**Kick-off: vacuum slit unit with built-in isolating valve**

Our ultraviolet monochromator users change lamps and detectors often, and each change now lets air into the whole instrument. We need a hand-operated slit unit with its own isolating valve, so that only the lamp side is vented, pumped and measured. We expect to sell 60 a year.

**It fits between**
- Instrument: ISO-F 63 flange, 130 mm outside, 70 mm bore, four M8 on a 110 mm circle, sealed by the instrument's centring ring.
- Lamp or detector: quick coupling for 38.1 mm tube.
- Pump hose: 8 mm tube.
- Our gauge controller, which reads thermocouple gauge tubes with an octal base.

**Targets**
- Slit width from 0 to at least 2.5 mm, set under vacuum, with both edges moving equally about the beam. It reads to 0.02 mm and takes no more than 0.2 N m. Running it hard to zero must not harm the edges.
- Slit height from 0 to at least 18 mm. It is changed a few times a year, so the lamp end may be opened for it, but the instrument stays under vacuum.
- An f/6.5 beam passes from the whole slit.
- The isolating valve works with one hand, at 1 N m or less, and stays shut unattended with 1 bar on the lamp side.
- Its seal can be replaced on the bench without disturbing the slit setting.
- Pressure down to 10⁻⁶ mbar; bake at 100 °C.
- At most 190 mm along the beam, and 5 kg.
- Factory cost at most 2,500 euros.

**Maker**
A precision machine shop that builds optical instruments. It has no leak-tight welding, and there is no money for moulds or casting patterns. One fitter assembles and leak-tests each unit.

---

## What the beam and the air demand

The 130 mm flange sets the diameter. I allow a slit of 3 × 20 mm, a little over the request. Air at 1 bar on a 40 mm seal circle presses with 0.1 × π/4 × 40² ≈ 126 N. On the cover's 102.6 mm seal it is 827 N, or some 20 MPa in the 6 mm plate against 240 MPa at yield, so strength is easy. Parallel edges, low hand effort and tight joints are harder.

The slit goes toward the lamp and the valve behind it. The lamp end can then be opened to set the height while the instrument stays pumped. With the valve in front of the slit, that job would vent everything.

## Choices that shape the housing

| Question | Chosen | Alternative and why it loses |
|---|---|---|
| Valve | Hinged flap | A sliding gate with a 48 mm plate must move 18 + 24 = 42 mm. Its edge reaches 66 mm, outside the flange's 65 mm radius. |
| Valve drive | Crank past dead centre | A knob on the hinge itself needs about 230 N × 28.5 mm = 6.6 N m. |
| Jaw guide | Parallel leaf springs | A 26 mm slide with 0.02 mm play can tilt each edge 0.02 mm, so the width may differ by 0.04 mm end to end. |
| Jaw drive | One cone between two posts | A left- and right-hand screw puts two greased threads in the vacuum and passes their play straight to the width. |
| Moving seals | One greased O-ring per rod | Welded bellows cost more, and the shop cannot weld them leak-tight. |

The body holds about 0.6 litre of metal: 1.6 kg in aluminium, 4.8 kg in stainless. The 5 kg limit settles it.

## Two edges from one screw

The cone's radius changes by 0.2 mm per mm, so 7.5 mm of plunger travel opens each jaw 1.5 mm. A 0.5 mm pitch gives 0.5 × 0.2 × 2 = 0.2 mm of width a turn. Twenty marks round the thimble read 0.01 mm.

Each jaw carrier hangs on two 301 leaves, 0.2 mm thick, 6 mm wide and 26.6 mm free. They stand straight at 1.08 mm of width, so the largest deflection is 0.96 mm. The stress is 3Etδ/L² = 3 × 190,000 × 0.2 × 0.96 / 26.6² ≈ 155 MPa. The carriers run on no slides, so they have no play.

Light springs keep the posts on the cone. One is 2.8 N stronger, which holds the plunger to one side of its guides. At zero the thimble's floor lands on the nut, so the user's hand never presses the edges together.

The return spring gives 37 N wide open and 59 N shut. Vacuum takes 5 N of that and the posts about 4 N, leaving 28 N against an estimated 21 N to break the ring loose. The screw's worst push is 59 + 21 − 5 = 75 N. With thread friction of 0.15, the torque is 75 × (0.08 + 0.49) mm ≈ 0.04 N m.

## Shutting a 36 mm port with one hand

The flap carries a 3.5 mm ring in a dovetail groove 2.6 mm deep. Shut, it stands 0.15 mm off the seat, so the squeeze is (3.5 − 2.75)/3.5 = 21%. I estimate the force at 230 N.

A 28 mm crank carries a needle roller in a slot in the flap's side. Shut, it stands 3° past dead centre. The ring's force at the roller, 230 × 28.5/30 ≈ 219 N, then acts 1.47 mm beyond the shaft's centre and holds the knob on its stop. Air on the lamp side presses the flap tighter. An eccentric bush shifts the roller up to 0.4 mm either way to set the squeeze.

A quarter turn swings the flap to about 89°. On the way its tip passes about 0.9 mm behind the plunger, which keeps the unit short.

## What vents, pumps and measures

Pump, vent and gauge ports all open in front of the flap. A stainless baffle closes the bore beside the slit frame; gas gets round the slit by a drilled corner. I buy the plug valve, needle valve, elbow, tee, gauge tube and socket, cam follower, dowels, rings and screws. At 60 a year, none is worth making.

## Pieces, materials and processes

With no money for moulds or patterns, everything starts from bar, plate, sheet, strip, wire or tube.

| Pieces | Material | Process and what it asks |
|---|---|---|
| Body, cover, seat flange | 6061-T6, bare | Turned, then milled and drilled; the tube is part of the cover, so no weld |
| Frame, carriers, spacers | 6061-T6, black nickel | Milled; through holes where possible, so they vent |
| Thimble, spring cap | 6061-T6, anodised | Turned |
| Micrometer base, knob | 6061-T6, anodised | Milled |
| Plunger | 420 | Turned, milled, hardened; cone and journals ground together |
| Micrometer screw | 440C | Turned; end face hardened and ground |
| Jaws | 420 | Laser cut, hardened, edges ground |
| Flap; valve shaft | 17-4PH, bought aged | Milled; turned and ground |
| Crank | 304 | Milled |
| Nut, gland, guide bush, spring seat | Phosphor bronze | Turned |
| Hinge block, eccentric | Phosphor bronze | Milled |
| Leaves | 301 strip | Laser cut, electropolished |
| Leaf clamps, height plates, baffle | 304 sheet | Laser cut flat |
| Springs; pump stub | 304 wire; copper tube | Coiled; sawn |

## Building it from the back forward

1. Press the guide bush into the body. Pin the flap to its block, screw both to the seat flange, and fit that to the body.
2. Lower the crank in from the front, then fit gland and shaft. Set the flap's 0.15 mm gap with a depth gauge.
3. Insert the micrometer with its plunger, then spring seat, spring and cap.
4. Clamp each carrier and its leaves to the frame over a shim. Lay in the baffle and lower the frame.
5. Set the jaws parallel and shut, zero the thimble, and add the height plates.
6. Fit the pump valve, cover, tee, vent valve, gauge and knob. Leak-test.

## Check against the brief

| Target | Verdict |
|---|---|
| Interfaces | Met: ISO-F 63, 38.1 mm tube, 8 mm tube, octal gauge |
| Width and reading | Met: 0 to 3 mm, 0.01 mm a mark, both jaws on one cone |
| Edges safe at zero | Met: the thimble stops on the nut |
| Width torque 0.2 N m | About 0.04 N m by calculation; to be tested |
| Height, instrument pumped | Met: 0 to 20 mm with the cover off and the flap shut |
| f/6.5 | Met over 18 mm of height: about f/5.6, set by the plunger's light slot, 25.2/(2 × 2.25). At the full 20 mm the cover's bore leaves only f/6.4, 37.1/(2 × 2.89), and must grow from 26 to 27 mm to allow for tolerances |
| Valve torque 1 N m | Estimated 0.7 N m, greased; to be tested |
| Stays shut under 1 bar | Past dead centre, and air presses it tighter; leakage to be tested |
| Seal change | Met: off the instrument with the valve open, the seat flange and flap come out to the rear |
| 10⁻⁶ mbar, 100 °C | Metal and FKM inside, with a little vacuum grease, thread lock and sealing tape; to be tested, with the gauge lead unplugged for baking, and with a finer gauge, as this one stops at 0.001 Torr. The 6 mm pump bores pass about 0.2 l/s, so the gas load must be shown to stay under 2 × 10⁻⁷ mbar l/s. The spring cap's bore and threaded end, drawn anodised, lie in the vacuum and must be left bare |
| Length, mass | Met: 170 mm, 4.3 kg |
| 2,500 euros | Not costed; O-ring rods, bought valves and untooled stock serve it, but parts and shop hours must be priced before release |

Some weak spots stay open. Each moving rod has a single ring, and a dry one would make the plunger return sluggishly and the width read wrong; if it sticks after baking, the return spring must be stiffened. Open, the knob is held only by ring friction and a crank near its other dead centre; if a knock moves it, the gland needs a detent. The flap's gap must be set by hand on every unit, to limits still to be worked out.

design.py (build123d, millimetres) builds the pieces and their assembly, and ends with product, the parts list, where each made piece names the folder of its shop programs. Its other words: bodies: what moves as one, the first standing still; joins: how the copies of a body hold; joints: a tree, each at 0 in the pose drawn; holds_by: the pair that keeps a setting, or hand, or load; stops: copies that meet at the end of a range; loops: pins that close a linkage; followers: pushed along until they touch; springs: their two ends; cables: drawn only; order: each copy with the way it comes from, and how far; show: about six seconds of the product at work; stands: false if it is held, hung or bolted down; mounted: what a wall, door or bench holds; along: threaded on before the wire is fixed; part_of: the larger machine; yearly: how many are made in a year; spec: the ratings, loads, sizes and flows of such a product; harnesses: wires and cables with their ends, holds and runs, cut to length; tolerances: datums, sizes and fits that matter, by piece. Part 1 of 2:

FILE: design.py
"""Vacuum slit assembly: micrometer-set jaws, a flap valve behind them, and pump, vent and gauge ports.

Sizes are in the unit's frame: z toward the lamp from the cover's face, y to the thimble, x to the isolation knob.
"""
from math import atan2, cos, degrees, hypot, radians, sin, sqrt, tan

from build123d import *


ROLL = 46
RUN, TIGHT, END_PLAY = 0.03, 0.04, 0.15
PRESS, STEEL_PRESS = 0.02, 0.01  # dowels sit in holes from undersize reamers, in aluminium and in steel
REAM_STOCK, PILOT_OVER = 0.2, 1  # a reamed hole's pilot is so much narrower and deeper
NPT_8, NPT_4 = 10.3, 13.7  # the taper threads between the bought fittings: 1/8 and 1/4 NPT
PITCH = {1.6: 0.35, 3: 0.5, 4: 0.7, 6: 1, 8: 1.25, 12: 1.5, 14: 1, NPT_8: 0.941, NPT_4: 1.411}
CORE = {1.6: 1.25, 3: 2.5, 4: 3.3, 6: 5, 8: 6.8, 12: 10.5, 14: 13}
CLEAR = {1.6: 2.1, 3: 3.4, 4: 4.5, 6: 7}  # the jaws shift on their screws, to be set parallel and shut at zero
HEAD_ROOM = {3: 6, 4: 7.5, 6: 10.8}
TICK_TOOL, TICK_DEPTH, SCORE_DEPTH = 1, 0.12, 0.15

# Cover
OUTER_D, COVER_T, BOLT_CIRCLE, BOLT_CHAMFER_D = 130, 6, 117, 8
COVER_SCREWS = [tuple(p.position)[:2] for p in PolarLocations(BOLT_CIRCLE / 2, 6, 90)]
TUBE_D, TUBE_L, TUBE_BORE = 38.1, 28, 26  # 1.5 inch tube for a quick coupling
RECESS_D, RECESS_DEPTH = 33, 2
GROOVE_D, GROOVE_W, GROOVE_DEPTH = 102, 4, 0.6
FRONT_BORE, LIP_BORE, LIP_H, REGISTER_PLAY = 96, 88, 4, 0.1

# Body and seat flange
SHOULDER_Z, WEB_END, SEAT_Z, BACK_Z = -22.5, -39, -98, -142
JOINT_Z, FLANGE_GRIP = SEAT_Z - LIP_H, 30.5
WEB_BORE, PORT_D, PORT_LAND = 72, 36, 2
SEAL_D, SEAL_DEPTH, FACE_CORD = 102.6, 1.9, 2.5
ISO_RECESS, ISO_CIRCLE = 70, 110  # ISO-F 63 flange, tapped M8
ISO_HOLES = [tuple(p.position)[:2] for p in PolarLocations(ISO_CIRCLE / 2, 4, 45)]
FLAT, DRIVE_Z, TEE_Z = 63, -30.5, -122  # the tee lies deep enough for fingers all round the knob
KNOB_SIDE, THIMBLE_SIDE, PUMP_SIDE, CAP_SIDE = 0, 90, 180, 270
FLAT_ENDS = {KNOB_SIDE: -81, THIMBLE_SIDE: -52, PUMP_SIDE: -81, CAP_SIDE: -52}
SLEEVE_D, NUT_D = 13, 14
CORD, RING_GAP, RING_DEPTH, RING_LEAD = 1.5, 1.15, 2.1, 0.4
BOSS_THREAD, BOSS_MOUTH, BOSS_CONE, BOSS_ANGLE, SPOT_FACE = 12, 13.8, 2.4, 15, 22  # O-ring port ISO 6149-1 M12 x 1.5
BOSS_NECK, BOSS_IN, BOSS_RING = 9.7, 10, (9.3, 2.2)  # adjustable stud ISO 6149-3
TEE_PASSAGE, PUMP_PASSAGE, BYPASS_D, BYPASS_R = 6, 8, 7, 42
TAP_DEPTH = dict(cover=11.5, flange=14, frame=7.2, hinge=7.2, base=6, gland=6, cap=12, port=12.5)

# Slit
SLIT = 1.08
SLIT_MAX, SLIT_HEIGHT = 3, 20
JAW_W, JAW_L, JAW_T, JAW_CORNER, JAW_LAND = 9.5, 26, 1.6, 4.5, 0.1
JAW_SCREWS = [(4.5, 7.5), (4.5, -7.5)]
BAFFLE_D, BAFFLE_T, BAFFLE_WINDOW = 95.4, 0.5, (24, 30)
FRAME_W, FRAME_T, FLOOR_T, CORNER_R, RIM_D, RIM_DEPTH = 40, 13, 3, 3, 87, 1.5
WINDOW, POST_SLOT = (26, 5.6), (20, 4.4)
FRAME_SCREWS = [(x, y) for x in (14.5, -14.5) for y in (39, -39)]
GRIP = 4  # metal under the heads of the vented screws
CARRIER_X, CARRIER_BACK, STAGE_T, STAGE_GAP, OVER_TRAVEL = 2.5, 11, 6, 0.3, 0.2
LEAF_T, LEAF_RELIEF, LEAF_CLAMP_L, LEAF_CLAMP_T = 0.2, 1.5, 12, 1.2
SPACER_W, FINGER_W, FINGER_END, POCKET_D, POCKET_DEPTH = 22, 7, 3.5, 4.3, 3
PIN_D, PIN_L, POST_L, KEY_Y, KEY_IN = 3, 12, 20, -32, 6
PLATE_W, PLATE_L, PLATE_T = 24, 31, 0.8
PLATE_SCREWS = [(1, 27), (8, 27)]
LEAF_X, LEAF_Y = SLIT / 2 + CARRIER_BACK, JAW_L / 2 + STAGE_GAP  # the leaves stand straight at this width, and are free to y = +-LEAF_Y
LEAF_END, STOP_X = LEAF_Y + LEAF_CLAMP_L, CARRIER_X - OVER_TRAVEL
LEAF_SCREWS = [LEAF_Y + LEAF_CLAMP_L / 4, LEAF_END - LEAF_CLAMP_L / 4]
SPACER_X, FINGER_X = LEAF_X + LEAF_T + SPACER_W / 2, SPACER_W / 2 - LEAF_RELIEF - FINGER_W
OUTER_LEAF_X, POCKET_X = SPACER_X + SPACER_W / 2, FINGER_X + POCKET_DEPTH
FRAME_Z = SHOULDER_Z + BAFFLE_T
STAGE_H, PLATE_Z = FLOOR_T + STAGE_GAP + STAGE_T / 2, FRAME_Z + FRAME_T
STAGE_Z = FRAME_Z + STAGE_H
JAW_SPRING = dict(wire=0.45, outer=4, active_coils=10, free_length=14, fitted_length=2 * POCKET_X)
BIAS_SPRING = dict(JAW_SPRING, free_length=17.5)  # 2.8 N stronger, which keeps the plunger on one side of its guides

# Cone plunger
SLOPE, CONE_D, TAPER_L, HEEL_L, TAIL_L = 0.2, 12, 9, 22, 47.5
LIGHT_SLOT, KEYWAY_W, KEYWAY_FLOOR, KEYWAY_END = (38, 7.5), 3.1, 1.7, -27
GUIDE_D, WAIST_D, PISTON_L, DOME_R, PIVOT_D, PIVOT_DEPTH = 8, 7.7, 10, 20, 1.6, 2.5
ROD_RING, ROOT_D, ROOT_W = 5.5, 5.65, 2  # one greased ring on each rod, squeezed 21%
HEEL_D, TOE_D, ROD_D = CONE_D + SLOPE * TAPER_L, CONE_D - SLOPE * TAPER_L, GUIDE_D - RUN
STROKE, LIFT = SLIT_MAX / (2 * SLOPE), SLIT / (2 * SLOPE)
CONE_Y = LIFT - STROKE / 2
POST_X = (CONE_D + PIN_D * hypot(1, SLOPE) - SLIT_MAX / 2) / 2
BUSH_D, BUSH_L, BUSH_BORE = 11, 6, GUIDE_D + 0.03  # pressing closes the bore to size
BUSH_FLANGE_D, BUSH_FLANGE_T = 12.6, 1
BUSH_STEP = FLAT - WEB_BORE / 2 - BUSH_L

# Micrometer
BASE_L, BASE_W, BASE_T, BARREL_D, BARREL_H = 40, 30, 3, 17, 19
BASE_SCREWS, SINK_D = [(x, y) for x in (15, -15) for y in (10, -10)], 6.8
SCALE_ZERO, SCALE_W = 3.3, 2
SCREW_D, SCREW_PITCH, NUT_FLOOR, NUT_H, NUT_IN, NUT_RELIEF_D = 6, 0.5, 11, 19.5, 15, 11.2
COLLAR_D, COLLAR_T, NECK_D, NECK_L, STEM_D, STEM_L = 7.4, 2, 5.2, 1.5, 5, 7
NOTCH_AT, NOTCH_W, NOTCH_FLAT = 4, 4, 2.1
THIMBLE_L, THIMBLE_D, HEAD_D, HEAD_L, SKIRT_D, SKIRT_L = 25.4, 22, 28, 8, 19.5, 7
THIMBLE_BORE, THIMBLE_DEPTH, STEM_HOLE = 17.4, NUT_H - SCALE_ZERO, 7.2
TICKS, TICK_LENGTHS = 20, (5, 2.5, 2.5, 2.5, 2.5)
SCREW_Y = FLAT + NUT_FLOOR - STROKE + LIFT - COLLAR_T
THIMBLE_Y, THIMBLE_SET_Z = FLAT + SCALE_ZERO + LIFT, THIMBLE_DEPTH + NOTCH_AT
SCREW_L, PLUNGER_L = THIMBLE_Y + THIMBLE_DEPTH - SCREW_Y, SCREW_Y - CONE_Y
PLUNGER_RING = PLUNGER_L - PISTON_L / 2

# Spring cap
CAP_D, CAP_H, CAP_KNURL_L = 21, 15, 6.5
CAP_NECK_D, CAP_THREAD, CAP_NOSE, CAP_RELIEF_D, CAP_RELIEF_L, CAP_BORE, CAP_FLOOR = 19, 14, 10, 12.6, 2, 10.5, 13.5
BUTTON_D, BUTTON_T, BUTTON_GAP, SPIGOT_D, SPIGOT_L = 10, 1.2, 0.3, 7, 3
BUTTON_R = TAIL_L - CONE_Y + BUTTON_GAP
SPRING_R = BUTTON_R + BUTTON_T
RETURN_SPRING = dict(wire=1.3, outer=10, active_coils=13, free_length=44, fitted_length=FLAT + CAP_FLOOR - SPRING_R)  # 37 to 59 N

# Isolation valve
FLAP_R, FLAP_T, FLAP_GAP, SEAT_R = 24, 12, 0.15, 20
SEAT_RING, SEAT_CORD, PAD_T, DOVETAIL_W, DOVETAIL_ANGLE, ENTRY_D, ENTRY_TURN = 36, 3.5, 2.6, 6, 60, 6.2, 135
HINGE_Y, HINGE_D, HINGE_PIN_L, KNUCKLE_R, LUG_END, FORK_W = 28.5, 5, 45, 4, 33.5, 28
BLOCK_END, BLOCK_SUNK, HINGE_SCREWS = 41, 1.5, [(8.5, 36), (-8.5, 36)]
CRANK_R, OVER_CENTRE, QUARTER, CRANK_T, ARM_T, ARM_START, HUB_D, CRANK_END_D = 28, 3, 90, 8, 3.3, 19, 18, 12
ECCENTRIC_D, ECCENTRIC_L, THROW, ECCENTRIC_AF, ECCENTRIC_T = 6.5, 3, 0.4, 10, 1.3
ROLLER_D, ROLLER_L, RACE_D, CHEEK_D, CHEEK_T, STUD_D, STUD_L, WASHER_T = 8, 5, 5.5, 7, 1, 4, 8, 1  # miniature cam follower CFS4
TRACK_W, TRACK_DEPTH, TRACK = ROLLER_D + 0.04, 6.6, (-22, 17)
GLAND_D, GLAND_T, GLAND_GRIP, GLAND_SCREWS = 30, 7, 3, [(7.8, 7.8), (-7.8, -7.8)]
STOP_R, STOP_W, STOP_DEPTH, STOP_IN = 9, 3.6, 4.5, 8
SHAFT_FLAT, SHAFT_FLAT_L, SHAFT_IN, SHAFT_RING, SET_L, CRANK_SET_L = 3, 8, 12, 36, 8, 6
SHAFT_HOLE, KNOB_SET_Z = SHAFT_IN + 0.5, SHAFT_IN - SHAFT_FLAT_L / 2
KNOB_W, KNOB_T, KNOB_L, KNOB_CROWN = 27, 12, 40, 2
MARK_Y, MARK_L, MARK_EYE, MARK_EYE_D, MARK_DEPTH = -6.3, 28, 21, 3, 0.5
HINGE_H = FLAP_GAP + PAD_T + FLAP_T / 2
HINGE_Z, BLOCK_START, BLOCK_H = SEAT_Z + HINGE_H, HINGE_Y - KNUCKLE_R, BLOCK_SUNK + HINGE_H + KNUCKLE_R
CHANNEL_Y, CHANNEL_W = (BLOCK_START + BLOCK_END) / 2, BLOCK_END - BLOCK_START + 2 * RUN
CRANK_PIN = (-CRANK_R * cos(radians(OVER_CENTRE)), CRANK_R * sin(radians(OVER_CENTRE)))
CRANK_EYE = (CRANK_PIN[0], CRANK_PIN[1] - THROW)
SHAFT_Z = HINGE_Z - CRANK_PIN[0]
CRANK_X, KNOB_X = FLAP_R + CHEEK_T + ECCENTRIC_T, FLAT + GLAND_T + END_PLAY
GLAND_L = FLAT - CRANK_X - CRANK_T - END_PLAY
SHAFT_L = KNOB_X + SHAFT_IN - CRANK_X

# Side valves and gauge
PUMP_X, PUMP_Y, PUMP_L, PUMP_NUT_END, PLUG_D, PLUG_BORE = -77, 38, 48, 32.5, 14, 6
LEVER_Z, LEVER_L, LEVER_D, LEVER_BALL_D = 16, 36, 5, 15
STUB_D, STUB_WALL, STUB_L = 8, 1, 23.5  # 8 mm tube for the pump hose
TEE_X, TEE_L, TEE_D, NPT_8_IN, NPT_4_IN = 107.5, 24, 16, 7, 9
VENT_Y, VENT_STEM_D, VENT_TOP, VENT_BAR_Z, VENT_BAR_D, VENT_BAR_L, VENT_BAR_TURN = 25, 6, 19, 26, 6.5, 35, 12
VENT_END = VENT_Y - TEE_L / 2 + NPT_8_IN
GAUGE_D, GAUGE_L, GAUGE_BASE_L, SOCKET_L, CLAMP_L, CABLE_D = 38, 111, 4.5, 31.5, 9, 7
OCTAL_CIRCLE, OCTAL_PIN, OCTAL_KEY, SOCKET_T = 17.5, 2.4, 7.8, 13  # octal base

# Turned outlines, as (diameter, z)
ROD_END_D, ROD_LEAD, MOUTH_D, MOUTH_L = 7.2, 1, 8.8, 0.7  # lead-ins for the rings
LIP_D, LIP_Z = FRONT_BORE - REGISTER_PLAY, -COVER_T - LIP_H
COVER_FRONT = [(TUBE_D - 1.2, TUBE_L), (TUBE_D, TUBE_L - 0.6), (TUBE_D, 0), (OUTER_D - 0.8, 0), (OUTER_D, -0.4)]
COVER_BACK = [(LIP_D - 1, LIP_Z), (LIP_D, LIP_Z + 0.5), (LIP_D, -COVER_T), (OUTER_D - 0.8, -COVER_T), (OUTER_D, 0.4 - COVER_T)]
COVER_MOUTH = [(RECESS_D + 0.6, TUBE_L), (RECESS_D, TUBE_L - 0.3), (RECESS_D, TUBE_L - RECESS_DEPTH), (TUBE_BORE, TUBE_L - RECESS_DEPTH)]
COVER_LIP = [(LIP_BORE, LIP_Z), (LIP_BORE, -COVER_T), (TUBE_BORE, -COVER_T)]
BODY_FRONT = [(SEAL_D, -COVER_T), (SEAL_D, -COVER_T - SEAL_DEPTH), (FRONT_BORE, -COVER_T - SEAL_DEPTH), (FRONT_BORE, SHOULDER_Z),
              (WEB_BORE, SHOULDER_Z)]
BODY_REAR = [(SEAL_D, JOINT_Z), (SEAL_D, JOINT_Z + SEAL_DEPTH), (FRONT_BORE, JOINT_Z + SEAL_DEPTH), (FRONT_BORE, WEB_END), (WEB_BORE, WEB_END)]
FLANGE_SPIGOT = [(LIP_D - 1, SEAT_Z), (LIP_D, SEAT_Z - 0.5), (LIP_D, JOINT_Z), (OUTER_D - 0.8, JOINT_Z), (OUTER_D, JOINT_Z - 0.4)]
FLANGE_RIM = [(OUTER_D - 0.8, BACK_Z), (OUTER_D, BACK_Z + 0.4)]
FLANGE_BORE = [(ISO_RECESS, BACK_Z), (ISO_RECESS, SEAT_Z - PORT_LAND - (ISO_RECESS - PORT_D) / 2), (PORT_D, SEAT_Z - PORT_LAND)]
BOSS_THROAT = BOSS_MOUTH - 2 * BOSS_CONE * tan(radians(BOSS_ANGLE))
THIMBLE_SKIRT = [(SKIRT_D, 0), (THIMBLE_D, SKIRT_L), (THIMBLE_D, THIMBLE_L - HEAD_L), (HEAD_D - 1, THIMBLE_L - HEAD_L),
                 (HEAD_D, THIMBLE_L - HEAD_L + 0.5)]
THIMBLE_TOP = [(HEAD_D - 2, THIMBLE_L), (HEAD_D, THIMBLE_L - 1)]
CAP_STEM = [(CAP_THREAD - 1.4, -CAP_NOSE), (CAP_THREAD, 0.7 - CAP_NOSE), (CAP_THREAD, 0), (CAP_NECK_D, 0),
            (CAP_NECK_D, CAP_H - CAP_KNURL_L), (CAP_D, CAP_H - CAP_KNURL_L + 1)]
CAP_TOP = [(CAP_D - 1.6, CAP_H), (CAP_D, CAP_H - 0.8)]
NUT_TOP = [(BUSH_D - 0.6, NUT_H), (BUSH_D + TIGHT, NUT_H - 1), (BUSH_D + TIGHT, 0), (NUT_D - RUN, 0)]
NUT_END = [(NUT_D - 0.8, -NUT_IN), (NUT_D - RUN, 1 - NUT_IN)]
GLAND_SLEEVE = [(SLEEVE_D - 0.8, -GLAND_L), (SLEEVE_D - RUN, 1 - GLAND_L), (SLEEVE_D - RUN, 0), (GLAND_D, 0), (GLAND_D, GLAND_T)]
BUSH_OUTSIDE = [(BUSH_D - 0.6, 0), (BUSH_D + TIGHT, 1), (BUSH_D + TIGHT, BUSH_L), (BUSH_FLANGE_D, BUSH_L), (BUSH_FLANGE_D, BUSH_L + BUSH_FLANGE_T)]
SCREW_OUTSIDE = [(STEM_D - 0.8, SCREW_L + STEM_L), (STEM_D - RUN, SCREW_L + STEM_L - 0.4), (STEM_D - RUN, SCREW_L),
                 (SCREW_D, SCREW_L - 0.5), (SCREW_D, COLLAR_T), (COLLAR_D, COLLAR_T), (COLLAR_D, 0)]
DOME = [(d, PLUNGER_L - DOME_R + sqrt(DOME_R ** 2 - d ** 2 / 4)) for d in (0, ROD_END_D / 2, ROD_END_D)]
PLUNGER_SIDE = [DOME[-1], (ROD_D, DOME[-1][1] - ROD_LEAD), (ROD_D, PLUNGER_L - PISTON_L), (WAIST_D, PLUNGER_L - PISTON_L - ROD_LEAD),
                (WAIST_D, HEEL_L + ROD_LEAD), (TOE_D, HEEL_L), (TOE_D, TAPER_L / 2), (HEEL_D, -TAPER_L / 2), (HEEL_D, -HEEL_L),
                (ROD_D, -HEEL_L - 2 * ROD_LEAD), (ROD_D, ROD_LEAD - TAIL_L), (ROD_END_D, -TAIL_L)]
PIVOT_TIP = -BUTTON_GAP - PIVOT_DEPTH
BUTTON_PIVOT = [(PIVOT_D - 0.5, PIVOT_TIP), (PIVOT_D - 0.1, PIVOT_TIP + 0.2), (PIVOT_D - 0.1, 0), (BUTTON_D, 0)]

UP, DOWN = (Align.CENTER, Align.CENTER, Align.MIN), (Align.CENTER, Align.CENTER, Align.MAX)
ALONG_X, ALONG_Y, FLIP = Rot(0, 90, 0), Rot(-90, 0, 0), Rot(180, 0, 0)
UNIT = Pos(0, 0, OUTER_D / 2) * Rot(90, 0, 0) * Rot(0, 0, ROLL)


def radial(side, r, z):
    """A place round the body, with its z outward and its x toward the cover."""
    return Rot(0, 0, side) * Plane((r, 0, z), x_dir=(0, 0, 1), z_dir=(1, 0, 0)).location


def turned(*corners):
    with BuildPart() as piece:
        with BuildSketch(Plane.XZ):
            Polygon(*[(d / 2, z) for d, z in corners], align=None)
        revolve(axis=Axis.Z)
    return piece.part


def sleeve(bore, d, start, end):
    return turned((bore, start), (d, start), (d, end), (bore, end))


def hexagon(flats, start, end):
    with BuildPart() as piece:
        with BuildSketch(Plane.XY.offset(start)):
            RegularPolygon(flats / 2, 6, major_radius=False)
        extrude(amount=end - start)
        add(turned((0, start), (flats - 0.2, start), (flats + 6, start + 1.8), (flats + 6, end - 1.8), (flats - 0.2, end), (0, end)),
            mode=Mode.INTERSECT)
    return piece.part


def hole(d, depth):
    Cylinder(d / 2, depth, align=DOWN, mode=Mode.SUBTRACT)


def reamed(d, depth):
    hole(d, depth)
    hole(round(d - REAM_STOCK, 1), depth + PILOT_OVER)


def tapped(d, depth):
    hole(d, depth)
    hole(CORE[d], depth + 2 * PITCH[d])


def ring_recess(round_d):
    r = round_d / 2 + RING_GAP
    CounterSinkHole(r, r + RING_LEAD, RING_DEPTH, counter_sink_angle=90)


def boss_port():
    tapped(BOSS_THREAD, TAP_DEPTH["port"])
    add(turned((0, 0), (BOSS_MOUTH, 0), (BOSS_THROAT, -BOSS_CONE), (0, -BOSS_CONE - BOSS_THROAT / 2)), mode=Mode.SUBTRACT)


def score(face, lines):
    """Engraves fine vee lines in a face."""
    for start, end in lines:
        with BuildSketch(face, mode=Mode.PRIVATE) as line:
            SlotCenterPoint((Vector(start) + Vector(end)) / 2, end, 2.1 * SCORE_DEPTH)
        extrude(line.sketch, amount=-SCORE_DEPTH, taper=45, mode=Mode.SUBTRACT)


def tick(start, end):
    """Engraves a line; start and end are the centres of its round ends."""
    way = Vector(end) - Vector(start)
    with BuildPart() as cut:
        with BuildSketch(Plane.XZ):
            with Locations((0, way.length / 2)):
                SlotCenterToCenter(way.length, TICK_TOOL, rotation=90)
            split(bisect_by=Plane.YZ)
        revolve(axis=Axis.Z)
    add(Plane(start, z_dir=way) * cut.part, mode=Mode.SUBTRACT)


TICK_UP = TICK_TOOL / 2 - TICK_DEPTH
THIMBLE_TICKS = [[(SKIRT_D / 2 + TICK_UP + z * (THIMBLE_D - SKIRT_D) / 2 / SKIRT_L, 0, z) for z in (-0.5, end)] for end in TICK_LENGTHS]
BARREL_SCALE = [[(0, SCALE_ZERO), (0, SCALE_ZERO + STROKE + 1)]]  # a tick a turn, left and right by turns; right across at each millimetre
BARREL_SCALE += [[(-side * (n % 5 == 0), SCALE_ZERO + n * SCREW_PITCH), (side, SCALE_ZERO + n * SCREW_PITCH)]
                 for n in range(round(STROKE / SCREW_PITCH) + 1) for side in [SCALE_W * (-1) ** n]]
HEIGHT_SCALE = [[(s * SCALE_W, s * (PLATE_L + n)), (s * SCALE_W * (2 if n % 5 else 3), s * (PLATE_L + n))]
                for s in (1, -1) for n in range(SLIT_HEIGHT // 2 + 1)]


def make_body():
    with BuildPart() as body:
        add(turned(*BODY_FRONT, *BODY_REAR[::-1], (OUTER_D, JOINT_Z), (OUTER_D, -COVER_T)))
        for side, end in FLAT_ENDS.items():
            with Locations(radial(side, FLAT, end / 2)):
                Box(-end, OUTER_D, 5, align=UP, mode=Mode.SUBTRACT)
        with Locations(Pos(0, 0, -COVER_T), Pos(0, 0, JOINT_Z) * FLIP), Locations(*COVER_SCREWS):
            tapped(6, TAP_DEPTH["cover"])
        with Locations((0, 0, SHOULDER_Z)):
            with Locations(*FRAME_SCREWS):
                tapped(4, TAP_DEPTH["frame"])
            with Locations((-BYPASS_R, 0)):  # gas gets round the slit by this corner, light doesn't
                hole(BYPASS_D, SHOULDER_Z - DRIVE_Z)
        for side, z, d, screws, name in (THIMBLE_SIDE, DRIVE_Z, NUT_D, BASE_SCREWS, "base"), (KNOB_SIDE, SHAFT_Z, SLEEVE_D, GLAND_SCREWS, "gland"):
            with Locations(radial(side, FLAT, z)):
                hole(d, FLAT)
                ring_recess(d)
                with Locations(*screws):
                    tapped(3, TAP_DEPTH[name])
        with Locations(radial(CAP_SIDE, FLAT, DRIVE_Z)):
            CounterBoreHole(BUSH_D / 2, CORE[CAP_THREAD] / 2, BUSH_STEP, FLAT)
            tapped(CAP_THREAD, TAP_DEPTH["cap"])
            ring_recess(CAP_THREAD)
        with Locations(radial(PUMP_SIDE, FLAT, DRIVE_Z)):
            boss_port()
            hole(PUMP_PASSAGE, FLAT)
    return body.part


def make_seat_flange():
    """Carries the flap. With the valve open both come off to the rear, and the slit stays set."""
    with BuildPart() as flange:
        add(turned((PORT_D, SEAT_Z), *FLANGE_SPIGOT, *FLANGE_RIM[::-1], *FLANGE_BORE))
        with Locations(Pos(0, 0, BACK_Z) * FLIP):
            with Locations(*ISO_HOLES):
                tapped(8, TAP_DEPTH["flange"])
            with Locations(*COVER_SCREWS):
                CounterBoreHole(CLEAR[6] / 2, HEAD_ROOM[6] / 2, JOINT_Z - BACK_Z - FLANGE_GRIP)
        with Locations((0, 0, SEAT_Z - BLOCK_SUNK)):
            with Locations((0, CHANNEL_Y)):
                Box(OUTER_D, CHANNEL_W, BLOCK_SUNK, align=UP, mode=Mode.SUBTRACT)
            with Locations(*HINGE_SCREWS):
                tapped(4, TAP_DEPTH["hinge"])
        with Locations((BYPASS_R, 0, SEAT_Z)):
            hole(BYPASS_D, SEAT_Z - TEE_Z + TEE_PASSAGE)
        with Locations(radial(KNOB_SIDE, FLAT, TEE_Z)):
            Cylinder(SPOT_FACE / 2, 5, align=UP, mode=Mode.SUBTRACT)
            boss_port()
            hole(TEE_PASSAGE, FLAT - BYPASS_R)
    return flange.part


def make_cover():
    with BuildPart() as cover:
        add(turned(*COVER_FRONT, *COVER_BACK[::-1], *COVER_LIP, *COVER_MOUTH[::-1]))
        with BuildSketch(Plane.XZ):
            with Locations((GROOVE_D / 2, 0)):
                RectangleRounded(GROOVE_W, 2 * GROOVE_DEPTH, 0.5)
        revolve(axis=Axis.Z, mode=Mode.SUBTRACT)
        with Locations(*COVER_SCREWS):
            CounterSinkHole(CLEAR[6] / 2, BOLT_CHAMFER_D / 2, counter_sink_angle=90)
    return cover.part


def make_baffle():
    """Closes the bore beside the frame against stray light."""
    with BuildPart() as baffle:
        with BuildSketch():
            Circle(BAFFLE_D / 2)
            RectangleRounded(*BAFFLE_WINDOW, CORNER_R, mode=Mode.SUBTRACT)
            for d, places in (CLEAR[4], [*FRAME_SCREWS, (0, KEY_Y)]), (BYPASS_D, [(-BYPASS_R, 0)]):
                with Locations(*places):
                    Circle(d / 2, mode=Mode.SUBTRACT)
        extrude(amount=BAFFLE_T)
    return baffle.part


def frame_land():
    """One side of its neck is the root of a stage, the other is the inner stop of the second."""
    x, y, end = FRAME_W / 2 + 1, LEAF_END + CORNER_R, FRONT_BORE / 2 + 1
    with BuildSketch(mode=Mode.PRIVATE) as land:
        Polygon((-STOP_X, LEAF_Y), (LEAF_X, LEAF_Y), (LEAF_X, y), (x, y), (x, end), (-x, end), (-x, y), (-STOP_X, y), align=None)
        fillet(land.vertices().group_by(Axis.Y)[1].sort_by(Axis.X)[1:3], CORNER_R)
    return land.sketch


def make_frame():
    with BuildPart() as frame:
        Box(FRAME_W, FRONT_BORE, FLOOR_T, align=UP)
        with BuildSketch(), PolarLocations(0, 2):
            add(frame_land())
        extrude(amount=FRAME_T)
        Box(FRAME_W, FRONT_BORE, FRAME_T, align=UP, mode=Mode.INTERSECT)
        add(turned((0, 0), (LIP_D - 1, 0), (LIP_D, 0.5), (LIP_D, FRAME_T - RIM_DEPTH), (RIM_D, FRAME_T - RIM_DEPTH), (RIM_D, FRAME_T),
                   (0, FRAME_T)), mode=Mode.INTERSECT)
        with BuildSketch():
            SlotOverall(*WINDOW, rotation=90)
            SlotOverall(*POST_SLOT)
        extrude(amount=FLOOR_T, mode=Mode.SUBTRACT)
        with Locations((0, 0, FRAME_T)):
            with Locations(*FRAME_SCREWS):
                CounterBoreHole(CLEAR[4] / 2, HEAD_ROOM[4] / 2, FRAME_T - GRIP)
            with PolarLocations(0, 2), Locations(*PLATE_SCREWS):
                hole(3, FRAME_T)
        with PolarLocations(0, 2), Locations(*[Pos(LEAF_X, y, STAGE_H) * ALONG_X for y in LEAF_SCREWS]):
            hole(3, LEAF_X + STOP_X)
        with Locations(Pos(0, KEY_Y) * FLIP):
            hole(PIN_D - PRESS, KEY_IN)
            hole(PIN_D - REAM_STOCK, FRAME_T)
        score(Plane.XY.offset(FRAME_T), HEIGHT_SCALE)
    return frame.part


def make_carrier():
    """Hangs by its tail on two parallel leaves, so nothing slides and the edge stays parallel; x = 0 is the jaw's edge."""
    with BuildPart() as carrier:
        with BuildSketch():
            Polygon((CARRIER_X, -LEAF_END), (CARRIER_BACK, -LEAF_END), (CARRIER_BACK, -LEAF_Y), (CARRIER_BACK - LEAF_RELIEF, JAW_L / 2),
                    (CARRIER_X, JAW_L / 2), align=None)
        extrude(amount=STAGE_T / 2, both=True)
        with Locations(*[Pos(CARRIER_BACK, -y) * ALONG_X for y in LEAF_SCREWS]):
            hole(3, CARRIER_BACK)
        with Locations((POST_X, 0)):
            Hole((PIN_D - PRESS) / 2)
        with Locations(*JAW_SCREWS):
            Hole(1.6 / 2)
    return carrier.part


def leaf_strip(start, thickness, holes):
    with BuildPart() as strip:
        with BuildSketch():
            with Locations((0, (start + LEAF_END) / 2)):
                Rectangle(STAGE_T, LEAF_END - start)
            with Locations(*[(0, y) for y in holes]):
                Circle(CLEAR[3] / 2, mode=Mode.SUBTRACT)
        extrude(amount=thickness)
    return strip.part


def make_leaf():
    return leaf_strip(-LEAF_END, LEAF_T, [s * y for s in (1, -1) for y in LEAF_SCREWS])


def make_leaf_clamp():
    return leaf_strip(LEAF_Y, LEAF_CLAMP_T, LEAF_SCREWS)


def make_spacer():
    """Stands between the leaves at each end; the jaw's spring sits between the fingers of the two."""
    x = SPACER_W / 2
    with BuildPart() as spacer:
        with BuildSketch() as outline:
            Polygon((-x, -LEAF_END), (x, -LEAF_END), (x, -LEAF_Y), (-FINGER_X, -LEAF_Y), (-FINGER_X, FINGER_END),
                    (LEAF_RELIEF - x, FINGER_END), (-x, -LEAF_Y), align=None)
            fillet(outline.vertices().sort_by_distance((-FINGER_X, -LEAF_Y, 0))[0], 1.5 * CORNER_R)
        extrude(amount=STAGE_T / 2, both=True)
        with Locations(*[Pos(x, -y) * ALONG_X for y in LEAF_SCREWS]):
            hole(CLEAR[3], SPACER_W)
        with Locations(Pos(-FINGER_X, 0) * ALONG_X):
            hole(POCKET_D, POCKET_DEPTH)
    return spacer.part


def make_jaw():
    with BuildPart() as jaw:
        Box(JAW_W, JAW_L, JAW_T, align=(Align.MIN, Align.CENTER, Align.MIN))
        chamfer(jaw.edges().filter_by(Axis.Z).group_by(Axis.X)[-1], JAW_CORNER)
        chamfer(jaw.edges().filter_by(Axis.Y).group_by(Axis.X)[0].sort_by(Axis.Z)[0], JAW_T - JAW_LAND)
        with Locations(*JAW_SCREWS):
            Hole(CLEAR[1.6] / 2)
    return jaw.part


def make_height_plate():
    with BuildPart() as plate:
        with BuildSketch():
            RectangleRounded(PLATE_W, PLATE_L, 1, align=(Align.CENTER, Align.MIN))
            with Locations((0, -SLIT_HEIGHT / 4)), Locations(*PLATE_SCREWS):
                SlotCenterToCenter(SLIT_HEIGHT / 2, CLEAR[3], rotation=90, mode=Mode.SUBTRACT)
        extrude(amount=PLATE_T)
    return plate.part


def ring_groove(z):
    add(sleeve(ROOT_D, GUIDE_D, z - ROOT_W / 2, z + ROOT_W / 2), mode=Mode.SUBTRACT)


def flat(offset, start, length):
    with Locations((offset, 0, start)):
        Box(GUIDE_D, GUIDE_D, length, align=(Align.MIN, Align.CENTER, Align.MIN), mode=Mode.SUBTRACT)


def make_plunger():
    """The cone spreads the posts at the level of its axis, and is ground with both journals. Light passes through the slot,
    which the keyway keeps upright; the keyway also vents the spring's room."""
    with BuildPart() as plunger:
        with BuildSketch(Plane.XZ):
            with BuildLine():
                ThreePointArc(*[(d / 2, z) for d, z in DOME])
                Polyline(*[(d / 2, z) for d, z in PLUNGER_SIDE], (0, -TAIL_L), DOME[0])
            make_face()
        revolve(axis=Axis.Z)
        ring_groove(PLUNGER_RING)
        with BuildSketch(Plane.YZ):
            SlotOverall(*LIGHT_SLOT, rotation=90)
        extrude(amount=HEEL_D, both=True, mode=Mode.SUBTRACT)
        with BuildSketch(Plane.YZ.offset(KEYWAY_FLOOR)):
            SlotCenterPoint((0, -TAIL_L), (0, KEYWAY_END), KEYWAY_W)
        extrude(amount=GUIDE_D, mode=Mode.SUBTRACT)
        with Locations(Pos(0, 0, -TAIL_L) * FLIP):
            hole(PIVOT_D, PIVOT_DEPTH)
    return plunger.part


def make_spring_seat():
    """Turns on its pivot, so the cap winds no torque into the plunger."""
    return turned((0, PIVOT_TIP), *BUTTON_PIVOT, (BUTTON_D, BUTTON_T), (SPIGOT_D, BUTTON_T), (SPIGOT_D, BUTTON_T + SPIGOT_L),
                  (0, BUTTON_T + SPIGOT_L))


def make_bush():
    return turned((BUSH_BORE, 0), *BUSH_OUTSIDE, (BUSH_BORE, BUSH_L + BUSH_FLANGE_T))


def make_base():
    """Grips the nut only above the plunger's guide, which so keeps its size."""
    with BuildPart() as base:
        Box(BASE_L, BASE_W, BASE_T, align=UP)
        Cylinder(BARREL_D / 2, BARREL_H, rotation=(0, 0, 180), align=UP)
        with Locations(FLIP):
            CounterBoreHole(BUSH_D / 2, NUT_RELIEF_D / 2, NUT_FLOOR - PILOT_OVER)
        with Locations((0, 0, BASE_T)), Locations(*BASE_SCREWS):
            CounterSinkHole(CLEAR[3] / 2, SINK_D / 2, counter_sink_angle=90)
        score(Plane.YZ.offset(BARREL_D / 2 + 0.01), BARREL_SCALE)
    return base.part


def make_nut():
    """The micrometer's thread and the plunger's upper guide, on one axis. Thread and anvil lie on the air side, greased."""
    mouth = MOUTH_L - NUT_IN
    with BuildPart() as nut:
        add(turned((SCREW_D, NUT_H), *NUT_TOP, *NUT_END[::-1], (MOUTH_D, -NUT_IN), (GUIDE_D, mouth), (SCREW_D, mouth)))
        with Locations((0, 0, NUT_FLOOR)):
            hole(GUIDE_D - REAM_STOCK, FLAT)
        with Locations((0, 0, NUT_FLOOR - PILOT_OVER)):
            hole(GUIDE_D, FLAT)
    return nut.part


def make_micrometer_screw():
    """The collar's end face, which bears on the plunger's dome, is hardened and ground. The thimble's set screw stands in the notch."""
    with BuildPart() as screw:
        add(turned((0, SCREW_L + STEM_L), *SCREW_OUTSIDE, (0, 0)))
        add(sleeve(NECK_D, COLLAR_D, COLLAR_T, COLLAR_T + NECK_L), mode=Mode.SUBTRACT)
        flat(NOTCH_FLAT, SCREW_L + NOTCH_AT - NOTCH_W / 2, NOTCH_W)
    return screw.part


def make_thimble():
    with BuildPart() as thimble:
        add(turned((THIMBLE_BORE, 0), *THIMBLE_SKIRT, *THIMBLE_TOP[::-1], (0, THIMBLE_L), (0, THIMBLE_DEPTH), (THIMBLE_BORE, THIMBLE_DEPTH)))
        with Locations(Pos(0, 0, THIMBLE_DEPTH) * FLIP):
            reamed(STEM_D, STEM_HOLE)
        with Locations(Pos(HEAD_D / 2, 0, THIMBLE_SET_Z) * ALONG_X):
            hole(4, HEAD_D / 2)
        for n in range(TICKS):
            tick(*[Vector(end).rotate(Axis.Z, n * 360 / TICKS) for end in THIMBLE_TICKS[n % len(TICK_LENGTHS)]])
    return thimble.part


def make_cap():
    """Seats the return spring; the head has a fine straight knurl."""
    with BuildPart() as cap:
        add(turned((CAP_BORE, -CAP_NOSE), *CAP_STEM, *CAP_TOP[::-1], (0, CAP_H), (0, CAP_FLOOR), (CAP_BORE, CAP_FLOOR)))
        add(sleeve(CAP_RELIEF_D, CAP_D, -RING_DEPTH - CAP_RELIEF_L, -RING_DEPTH), mode=Mode.SUBTRACT)
    return cap.part


def flap_outline(end):
    with BuildSketch(mode=Mode.PRIVATE) as outline:
        with BuildLine():
            sides = Polyline((FLAP_R, 0), (FLAP_R, end), (-FLAP_R, end), (-FLAP_R, 0))
            ThreePointArc(sides @ 1, (0, -FLAP_R), sides @ 0)
        make_face()
    return outline.sketch


def make_flap():
    """A dovetail groove in the pad keeps the seat ring; the cutter's entry hole vents it. z = 0 is the level of the hinge.
    The pin slips through one lug and is pressed to a shoulder in the other."""
    with BuildPart() as flap:
        with BuildSketch():
            add(flap_outline(LUG_END))
            with Locations((0, FLAP_R)):
                Rectangle(FORK_W, HINGE_Y, align=(Align.CENTER, Align.MIN), mode=Mode.SUBTRACT)
        extrude(amount=FLAP_T / 2, both=True)
        with BuildSketch(Plane.XY.offset(-FLAP_T / 2)):
            add(flap_outline(FLAP_R))
        extrude(amount=-PAD_T)
        with BuildSketch(Plane.XZ):
            with Locations((SEAT_R, -(FLAP_T + PAD_T) / 2)):
                Trapezoid(DOVETAIL_W, PAD_T, DOVETAIL_ANGLE, rotation=180)
        revolve(axis=Axis.Z, mode=Mode.SUBTRACT)
        with Locations(Rot(0, 0, ENTRY_TURN) * Pos(SEAT_R, 0, -FLAP_T / 2)):
            hole(ENTRY_D, PAD_T)
        with BuildSketch(Plane.YZ.offset(FLAP_R)):
            SlotCenterPoint((sum(TRACK) / 2, 0), (TRACK[1], 0), TRACK_W)
        extrude(amount=-TRACK_DEPTH, mode=Mode.SUBTRACT)
        with Locations(Pos(-FLAP_R, HINGE_Y) * Rot(0, -90, 0)):
            hole(HINGE_D - REAM_STOCK, 2 * FLAP_R)
            hole(HINGE_D - STEEL_PRESS, FLAP_R + HINGE_PIN_L / 2)
            hole(HINGE_D + PRESS, FLAP_R)
    return flap.part


def make_hinge_block():
    """Stands in a channel of the seat flange, which keeps it square."""
    with BuildPart() as block:
        with BuildSketch(Plane.YZ) as outline:
            with Locations((BLOCK_START, 0)):
                Rectangle(BLOCK_END - BLOCK_START, BLOCK_H, align=Align.MIN)
            fillet(outline.vertices().group_by(Axis.Y)[-1].sort_by(Axis.X)[0], KNUCKLE_R)
            with Locations((HINGE_Y, BLOCK_H - KNUCKLE_R)):
                Circle((HINGE_D + RUN) / 2, mode=Mode.SUBTRACT)
        extrude(amount=FORK_W / 2 - END_PLAY, both=True)
        with Locations((0, 0, BLOCK_H)), Locations(*HINGE_SCREWS):
            CounterBoreHole(CLEAR[4] / 2, HEAD_ROOM[4] / 2, BLOCK_H - GRIP)
    return block.part


def make_crank():
    """With the flap shut its roller stands past dead centre, so the seat ring holds the knob on its stop."""
    with BuildPart() as crank:
        with BuildSketch():
            Circle(HUB_D / 2)
            SlotCenterPoint(Vector(CRANK_EYE) / 2, CRANK_EYE, CRANK_END_D)
        extrude(amount=CRANK_T)
        roots = crank.edges().filter_by(Axis.Z).sort_by_distance((*(c / 2 for c in CRANK_EYE), 0))[:2]
        fillet(roots, 6)
        with Locations((-ARM_START, 0, ARM_T)):
            Box(CRANK_R, HUB_D, CRANK_T, align=(Align.MAX, Align.CENTER, Align.MIN), mode=Mode.SUBTRACT)
        Hole(GUIDE_D / 2)
        with Locations(CRANK_EYE):
            Hole(ECCENTRIC_D / 2)
        with Locations(Pos(0, HUB_D / 2, CRANK_T / 2) * ALONG_Y):
            hole(4, HUB_D / 2)
    return crank.part


def make_eccentric():
    """Turned in the crank's eye, it sets the seat ring's squeeze and takes up wear; the roller's nut locks it."""
    with BuildPart() as eccentric:
        with BuildSketch():
            RegularPolygon(ECCENTRIC_AF / 2, 6, major_radius=False)
        extrude(amount=-ECCENTRIC_T)
        Cylinder((ECCENTRIC_D - RUN) / 2, ECCENTRIC_L, align=UP)
        with Locations((0, THROW)):
            Hole((STUD_D + RUN) / 2)
    return eccentric.part


def make_gland():
    """The arc groove ends the knob's quarter turn."""
    short = degrees((STOP_W - PIN_D) / 2 / STOP_R)
    with BuildPart() as gland:
        add(turned((GUIDE_D, -GLAND_L), *GLAND_SLEEVE, (MOUTH_D, GLAND_T), (GUIDE_D, GLAND_T - MOUTH_L)))
        with Locations((0, 0, GLAND_T)), Locations(*GLAND_SCREWS):
            CounterBoreHole(CLEAR[3] / 2, HEAD_ROOM[3] / 2, GLAND_T - GLAND_GRIP)
        with BuildSketch(Plane.XY.offset(GLAND_T)):
            with BuildLine(mode=Mode.PRIVATE):
                arc = CenterArc((0, 0), STOP_R, short - QUARTER, QUARTER - 2 * short)
            SlotArc(arc, STOP_W)
        extrude(amount=-STOP_DEPTH, mode=Mode.SUBTRACT)
    return gland.part


def make_shaft():
    with BuildPart() as shaft:
        add(turned((0, 0), (ROD_END_D, 0), (ROD_D, ROD_LEAD), (ROD_D, SHAFT_L - ROD_LEAD), (ROD_END_D, SHAFT_L), (0, SHAFT_L)))
        ring_groove(SHAFT_RING)
        for start in 0, SHAFT_L - SHAFT_FLAT_L:
            flat(SHAFT_FLAT, start, SHAFT_FLAT_L)
    return shaft.part


def make_knob():
    with BuildPart() as knob:
        with BuildSketch(Plane.YZ):
            with BuildLine():
                corner = KNOB_L - KNOB_CROWN
                sides = Polyline((-KNOB_W / 2, corner), (-KNOB_W / 2, 0), (KNOB_W / 2, 0), (KNOB_W / 2, corner))
                ThreePointArc(sides @ 1, (0, KNOB_L), sides @ 0)
            make_face()
        extrude(amount=KNOB_T / 2, both=True)
        with BuildSketch(Plane.YZ.offset(KNOB_T / 2)):
            with Locations((MARK_Y, MARK_EYE)):
                SlotCenterToCenter(MARK_L, TICK_TOOL, rotation=90)
                Circle((MARK_EYE_D + TICK_TOOL) / 2)
                Circle((MARK_EYE_D - TICK_TOOL) / 2, mode=Mode.SUBTRACT)
        extrude(amount=-MARK_DEPTH, mode=Mode.SUBTRACT)
        with Locations(FLIP):
            reamed(GUIDE_D, SHAFT_HOLE)
        with Locations(Pos(0, -STOP_R) * FLIP):
            reamed(PIN_D - PRESS, STOP_IN)
        with Locations(Pos(0, KNOB_W / 2, KNOB_SET_Z) * ALONG_Y):
            hole(4, KNOB_W / 2)
    return knob.part


def make_spring(sizes):
    return sleeve(sizes["outer"] - 2 * sizes["wire"], sizes["outer"], 0, sizes["fitted_length"])


def make_stub():
    return sleeve(STUB_D - 2 * STUB_WALL, STUB_D, 0, STUB_L)


# Bought parts; the valves' stem seals, the roller's needles, the gauge's wires and the socket's sprung contacts are left out
def make_roller_stud():
    end = -ROLLER_L - CHEEK_T
    return turned((0, end), (CHEEK_D, end), (CHEEK_D, -ROLLER_L), (RACE_D, -ROLLER_L), (RACE_D, 0), (CHEEK_D, 0), (CHEEK_D, CHEEK_T),
                  (STUD_D, CHEEK_T), (STUD_D, CHEEK_T + STUD_L), (0, CHEEK_T + STUD_L))


def make_roller():
    return sleeve(RACE_D + PRESS, ROLLER_D, RUN - ROLLER_L, -RUN)


def port_stud(length):
    """z = 0 is the port's face; the O-ring lies in the neck."""
    return turned((0, -BOSS_IN), (BOSS_THREAD, -BOSS_IN), (BOSS_THREAD, -3.5), (BOSS_NECK, -3), (BOSS_NECK, 1), (BOSS_THREAD, 1),
                  (BOSS_THREAD, length), (0, length))


def make_lock_nut():
    """With its back-up washer, which shuts the O-ring in."""
    with BuildPart() as nut:
        add(hexagon(17, 1, 6))
        Hole(BOSS_THREAD / 2)
        add(sleeve(BOSS_NECK, 17, 0, 1))
    return nut.part


def make_elbow():
    to_body, to_valve = -PUMP_X - FLAT, PUMP_Y - PUMP_L / 2
    with BuildPart() as elbow:
        with Locations((-0.5, 0.5)):
            Box(15, 15, 15)
        chamfer(elbow.edges().filter_by(Axis.Z).sort_by_distance((-8, -8, 0))[0], 5.5)
        fillet(elbow.edges(), 2)
        add(Pos(to_body, 0) * Rot(0, -90, 0) * port_stud(to_body - 4))
        add(ALONG_Y * turned((0, 4), (14.6, 4), (14.6, to_valve - 2), (NPT_4, to_valve - 2), (NPT_4, to_valve + NPT_4_IN), (0, to_valve + NPT_4_IN)))
        add(ALONG_X * sleeve(0, PLUG_BORE, -3, 30), mode=Mode.SUBTRACT)
        add(ALONG_Y * sleeve(0, PLUG_BORE + 1, 0, 30), mode=Mode.SUBTRACT)
    return elbow.part


def make_pump_valve():
    """Quarter-turn plug valve: the flow runs along y, the plug stands along z."""
    end = PUMP_L / 2
    with BuildPart() as valve:
        with BuildSketch(Plane.XZ):
            Polygon((-10, -10), (10, -10), (11, 0), (10, 11), (-10, 11), (-11, 0), align=None)
        extrude(amount=11, both=True)
        chamfer(valve.edges().group_by(Axis.Z)[0] + valve.edges().group_by(Axis.Z)[-1], 1)
        add(turned((0, -13.5), (20, -13.5), (22, -12.5), (22, -10), (0, -10)))
        with Locations(ALONG_Y * Rot(0, 0, 90)):
            add(hexagon(16, -end, end))
            add(sleeve(0, 11, end, end + 2))
            add(hexagon(13, end + 1.5, PUMP_NUT_END))
            add(turned((0, -end), (NPT_4, -end), (NPT_4, NPT_4_IN + 2 - end), (PLUG_BORE, NPT_4_IN + 2 - end), (PLUG_BORE, end),
                       (STUB_D, end), (STUB_D, PUMP_NUT_END), (0, PUMP_NUT_END)), mode=Mode.SUBTRACT)
        add(sleeve(0, PLUG_D, -7, 11), mode=Mode.SUBTRACT)
    return valve.part


LEVER = Pos(0, 0, LEVER_Z) * Rot(-45, 0, 0)


def make_pump_plug():
    with BuildPart() as plug:
        add(turned((0, -7), (PLUG_D - RUN, -7), (PLUG_D - RUN, 11.1), (17, 11.1), (17, 16.5), (13, 19.5), (0, 19.5)))
        add(ALONG_Y * sleeve(0, PLUG_BORE, -PLUG_D, PLUG_D), mode=Mode.SUBTRACT)
        add(LEVER * make_pump_lever(), mode=Mode.SUBTRACT)
    return plug.part


def make_pump_lever():
    return sleeve(0, LEVER_D, 0, LEVER_L)


def make_lever_ball():
    with BuildPart() as ball:
        Sphere(LEVER_BALL_D / 2)
        with Locations((0, 0, 2)):
            hole(LEVER_D, LEVER_BALL_D)
    return ball.part


def make_tee():
    branch = FLAT - BOSS_IN - TEE_X
    with BuildPart() as tee:
        Box(TEE_D, TEE_L, TEE_D)
        chamfer(tee.edges().filter_by(Axis.Y), 1.5)
        add(Pos(FLAT - TEE_X, 0) * ALONG_X * port_stud(TEE_X - FLAT))
        add(ALONG_X * sleeve(0, TEE_PASSAGE, branch, TEE_D / 4), mode=Mode.SUBTRACT)
        add(ALONG_Y * sleeve(0, TEE_PASSAGE - 1, -TEE_L, TEE_L), mode=Mode.SUBTRACT)
        with PolarLocations(0, 2), Locations(Pos(0, TEE_L / 2) * ALONG_Y):
            hole(NPT_8, NPT_8_IN + 1.5)
    return tee.part


def make_vent_valve():
    """Needle valve: the flow runs along y, down through the seat, and the stem stands along z. Its free 1/8 NPT end is open to the air."""
    with BuildPart() as valve:
        add(turned((0, -8), (21, -8), (24, -6.5), (24, 7), (21, 7), (21, VENT_TOP - 3), (17, VENT_TOP), (0, VENT_TOP)))
        add(Rot(0, 0, 30) * hexagon(22, 8, 13))
        add(ALONG_Y * turned((0, -VENT_END), (NPT_8, -VENT_END), (NPT_8, VENT_END - 0.8), (NPT_8 - 1.6, VENT_END), (0, VENT_END)))
        add(turned((0, -3.8), (3.4, -3.8), (3.4, 0.5), (VENT_STEM_D, 0.5), (VENT_STEM_D, VENT_TOP), (0, VENT_TOP)), mode=Mode.SUBTRACT)
        add(Pos(0, 0, -2.2) * ALONG_Y * sleeve(0, 3, -VENT_END, 0), mode=Mode.SUBTRACT)
        add(Pos(0, 0, 2.2) * ALONG_Y * sleeve(0, 3, 0, VENT_END), mode=Mode.SUBTRACT)
    return valve.part


VENT_BAR = Pos(0, 0, VENT_BAR_Z) * Rot(0, 0, VENT_BAR_TURN) * ALONG_X


def make_vent_stem():
    with BuildPart() as stem:
        add(turned((0, -0.5), (3.4, 0.5), (VENT_STEM_D, 0.5), (VENT_STEM_D, VENT_BAR_Z - 5), (11.5, VENT_BAR_Z - 5), (11.5, VENT_BAR_Z + 4),
                   (0, VENT_BAR_Z + 4)))
        add(VENT_BAR * make_vent_bar(), mode=Mode.SUBTRACT)
    return stem.part


def make_vent_bar():
    end = VENT_BAR_L / 2
    return turned((0, -end), (5.4, -end), (VENT_BAR_D, 5 - end), (VENT_BAR_D, end - 5), (5.4, end), (0, end))

def make_gauge():
    """z counts from the middle of the tee."""
    tip = TEE_L / 2 - NPT_8_IN
    with BuildPart() as gauge:
        add(turned((0, tip), (NPT_8, tip), (NPT_8, 20), (12, 23), (12, 55), (22, 55), (23, 57), (27, 57), (GAUGE_D, 62),
                   (GAUGE_D, GAUGE_L), (0, GAUGE_L)))
        add(hexagon(16, 43, 55.5))
        add(turned((0, tip), (6, tip), (6, 64), (36, 64), (36, GAUGE_L - 3), (0, GAUGE_L - 3)), mode=Mode.SUBTRACT)
    return gauge.part


def octal_pins(mode):
    Cylinder(OCTAL_KEY / 2, 12, align=UP, mode=mode)
    with Locations((OCTAL_KEY / 2, 0)):
        Box(2.4, 2, 12, align=UP, mode=mode)
    with PolarLocations(OCTAL_CIRCLE / 2, 8, 22.5):
        Cylinder(OCTAL_PIN / 2, 10, align=UP, mode=mode)


def make_gauge_base():
    with BuildPart() as base:
        Cylinder(GAUGE_D / 2, GAUGE_BASE_L, align=DOWN)
        fillet(base.edges().sort_by(Axis.Z)[-1], 1.2)
        octal_pins(Mode.ADD)
    return base.part


def make_socket():
    with BuildPart() as socket:
        with BuildSketch(Plane.XZ):
            with BuildLine():
                shell = Polyline((8, SOCKET_L), (0, SOCKET_L), (0, 0), (16.5, 0), (16.5, 1.5), (17.5, 2), (17.5, 18), (17, 19))
                bead = ThreePointArc(shell @ 1, (18, 22.5), (16.5, 26.5))
                RadiusArc(bead @ 1, shell @ 0, -13.5)
            make_face()
        revolve(axis=Axis.Z)
        octal_pins(Mode.SUBTRACT)
        add(turned((0, SOCKET_T), (30, SOCKET_T), (30, 25), (9, 29.5), (9, SOCKET_L), (0, SOCKET_L)), mode=Mode.SUBTRACT)
        with Locations(Rot(0, 0, 160) * Pos(17.5, 0, 15)):  # the lance that holds the cap on
            Box(2, 1.5, 5, mode=Mode.SUBTRACT)
    return socket.part


def make_cable_clamp():
    """The socket's strap, with its slotted screw and the tail of a second."""
    with BuildPart() as clamp:
        Cylinder(6.5, CLAMP_L, align=UP)
        add(Pos(0, 0, 4) * ALONG_X * sleeve(0, 3.5, 0, 15))
        with Locations(Pos(4.5, 0.7, 5.5) * ALONG_Y):
            add(turned((0, 0), (3.2, 0), (3.2, 5.5), (5.6, 5.5), (5.6, 6.7), (3.4, 7.8), (0, 8)))
            with Locations((0, 0, 8)):
                Box(6, 0.7, 2, mode=Mode.SUBTRACT)
        Hole(CABLE_D / 2 - 0.1)
    return clamp.part


def make_screw(d, length, head, key, vent=0):
    """head: its outline from the shank to the top."""
    top = head[-1][1]
    with BuildPart() as screw:
        add(turned((vent, -length), (0.78 * d, -length), (d, 0.12 * d - length), *head, (vent, top)))
        with BuildSketch(Plane.XY.offset(top)):
            RegularPolygon(key / 2, 6, major_radius=False)
        extrude(amount=-0.6 * key, mode=Mode.SUBTRACT)
    return screw.part


def make_cap_screw(d, length, vent=0):
    head, key = {1.6: (3, 1.5), 3: (5.5, 2.5), 4: (7, 3), 6: (10, 5)}[d]
    return make_screw(d, length, [(d, 0), (head, 0), (head, 0.9 * d), (0.9 * head, d)], key, vent)


def make_dowel(d, length):
    return turned((0, 0), (0.8 * d, 0), (d, 0.1 * d), (d, length - 0.1 * d), (0.8 * d, length), (0, length))


def make_ring(bore, cord=CORD):
    return Torus((bore + cord) / 2, cord / 2)


if __name__ == "__main__":
    def upper(r):
        return UNIT * radial(THIMBLE_SIDE, r, DRIVE_Z)

    def lower(r):
        return UNIT * radial(CAP_SIDE, r, DRIVE_Z)

    def on_shaft(r):
        return UNIT * radial(KNOB_SIDE, r, SHAFT_Z)

    halves = [UNIT, UNIT * Rot(0, 0, 180)]
    stages = [half * Pos(0, 0, STAGE_Z) for half in halves]
    carriers = [stage * Pos(SLIT / 2, 0) for stage in stages]
    clamps = [stage * Pos(OUTER_LEAF_X + LEAF_T, 0) * ALONG_X * Rot(0, 0, turn) for stage in stages for turn in (180, 0)]
    ports = [UNIT * radial(PUMP_SIDE, FLAT, DRIVE_Z), UNIT * radial(KNOB_SIDE, FLAT, TEE_Z)]
    reading = Rot(0, 0, LIFT / SCREW_PITCH * 360)
    thimble = upper(THIMBLE_Y) * reading
    pump = UNIT * Pos(PUMP_X, PUMP_Y, DRIVE_Z) * Rot(0, -90, 0)
    vent = UNIT * Pos(TEE_X, VENT_Y, TEE_Z)
    gauge = UNIT * Pos(TEE_X, 0, TEE_Z) * Rot(90, 0, 0)
    socket = gauge * Pos(0, 0, GAUGE_L + GAUGE_BASE_L)
    vented_screw, small_screw = make_cap_screw(4, 10, vent=1), make_cap_screw(3, 8)
    base_screw = make_screw(3, 8, [(3, -1.86), (6.72, 0)], 2)
    plate_screw = make_screw(3, 6, [(3, 0), (5.7, 0), (5.7, 0.4), (4.6, 1.2), (3, 1.65)], 2)
    set_screw, crank_screw = (make_screw(4, length, [(4, 0)], 2) for length in (SET_L, CRANK_SET_L))
    washer, thin_nut = sleeve(4.3, 12, 0, WASHER_T), hexagon(7, 0, 2.2) - sleeve(0, STUD_D, 0, 2.2)
    assembly = Compound(children=[
        UNIT * make_body(),  # Body-1
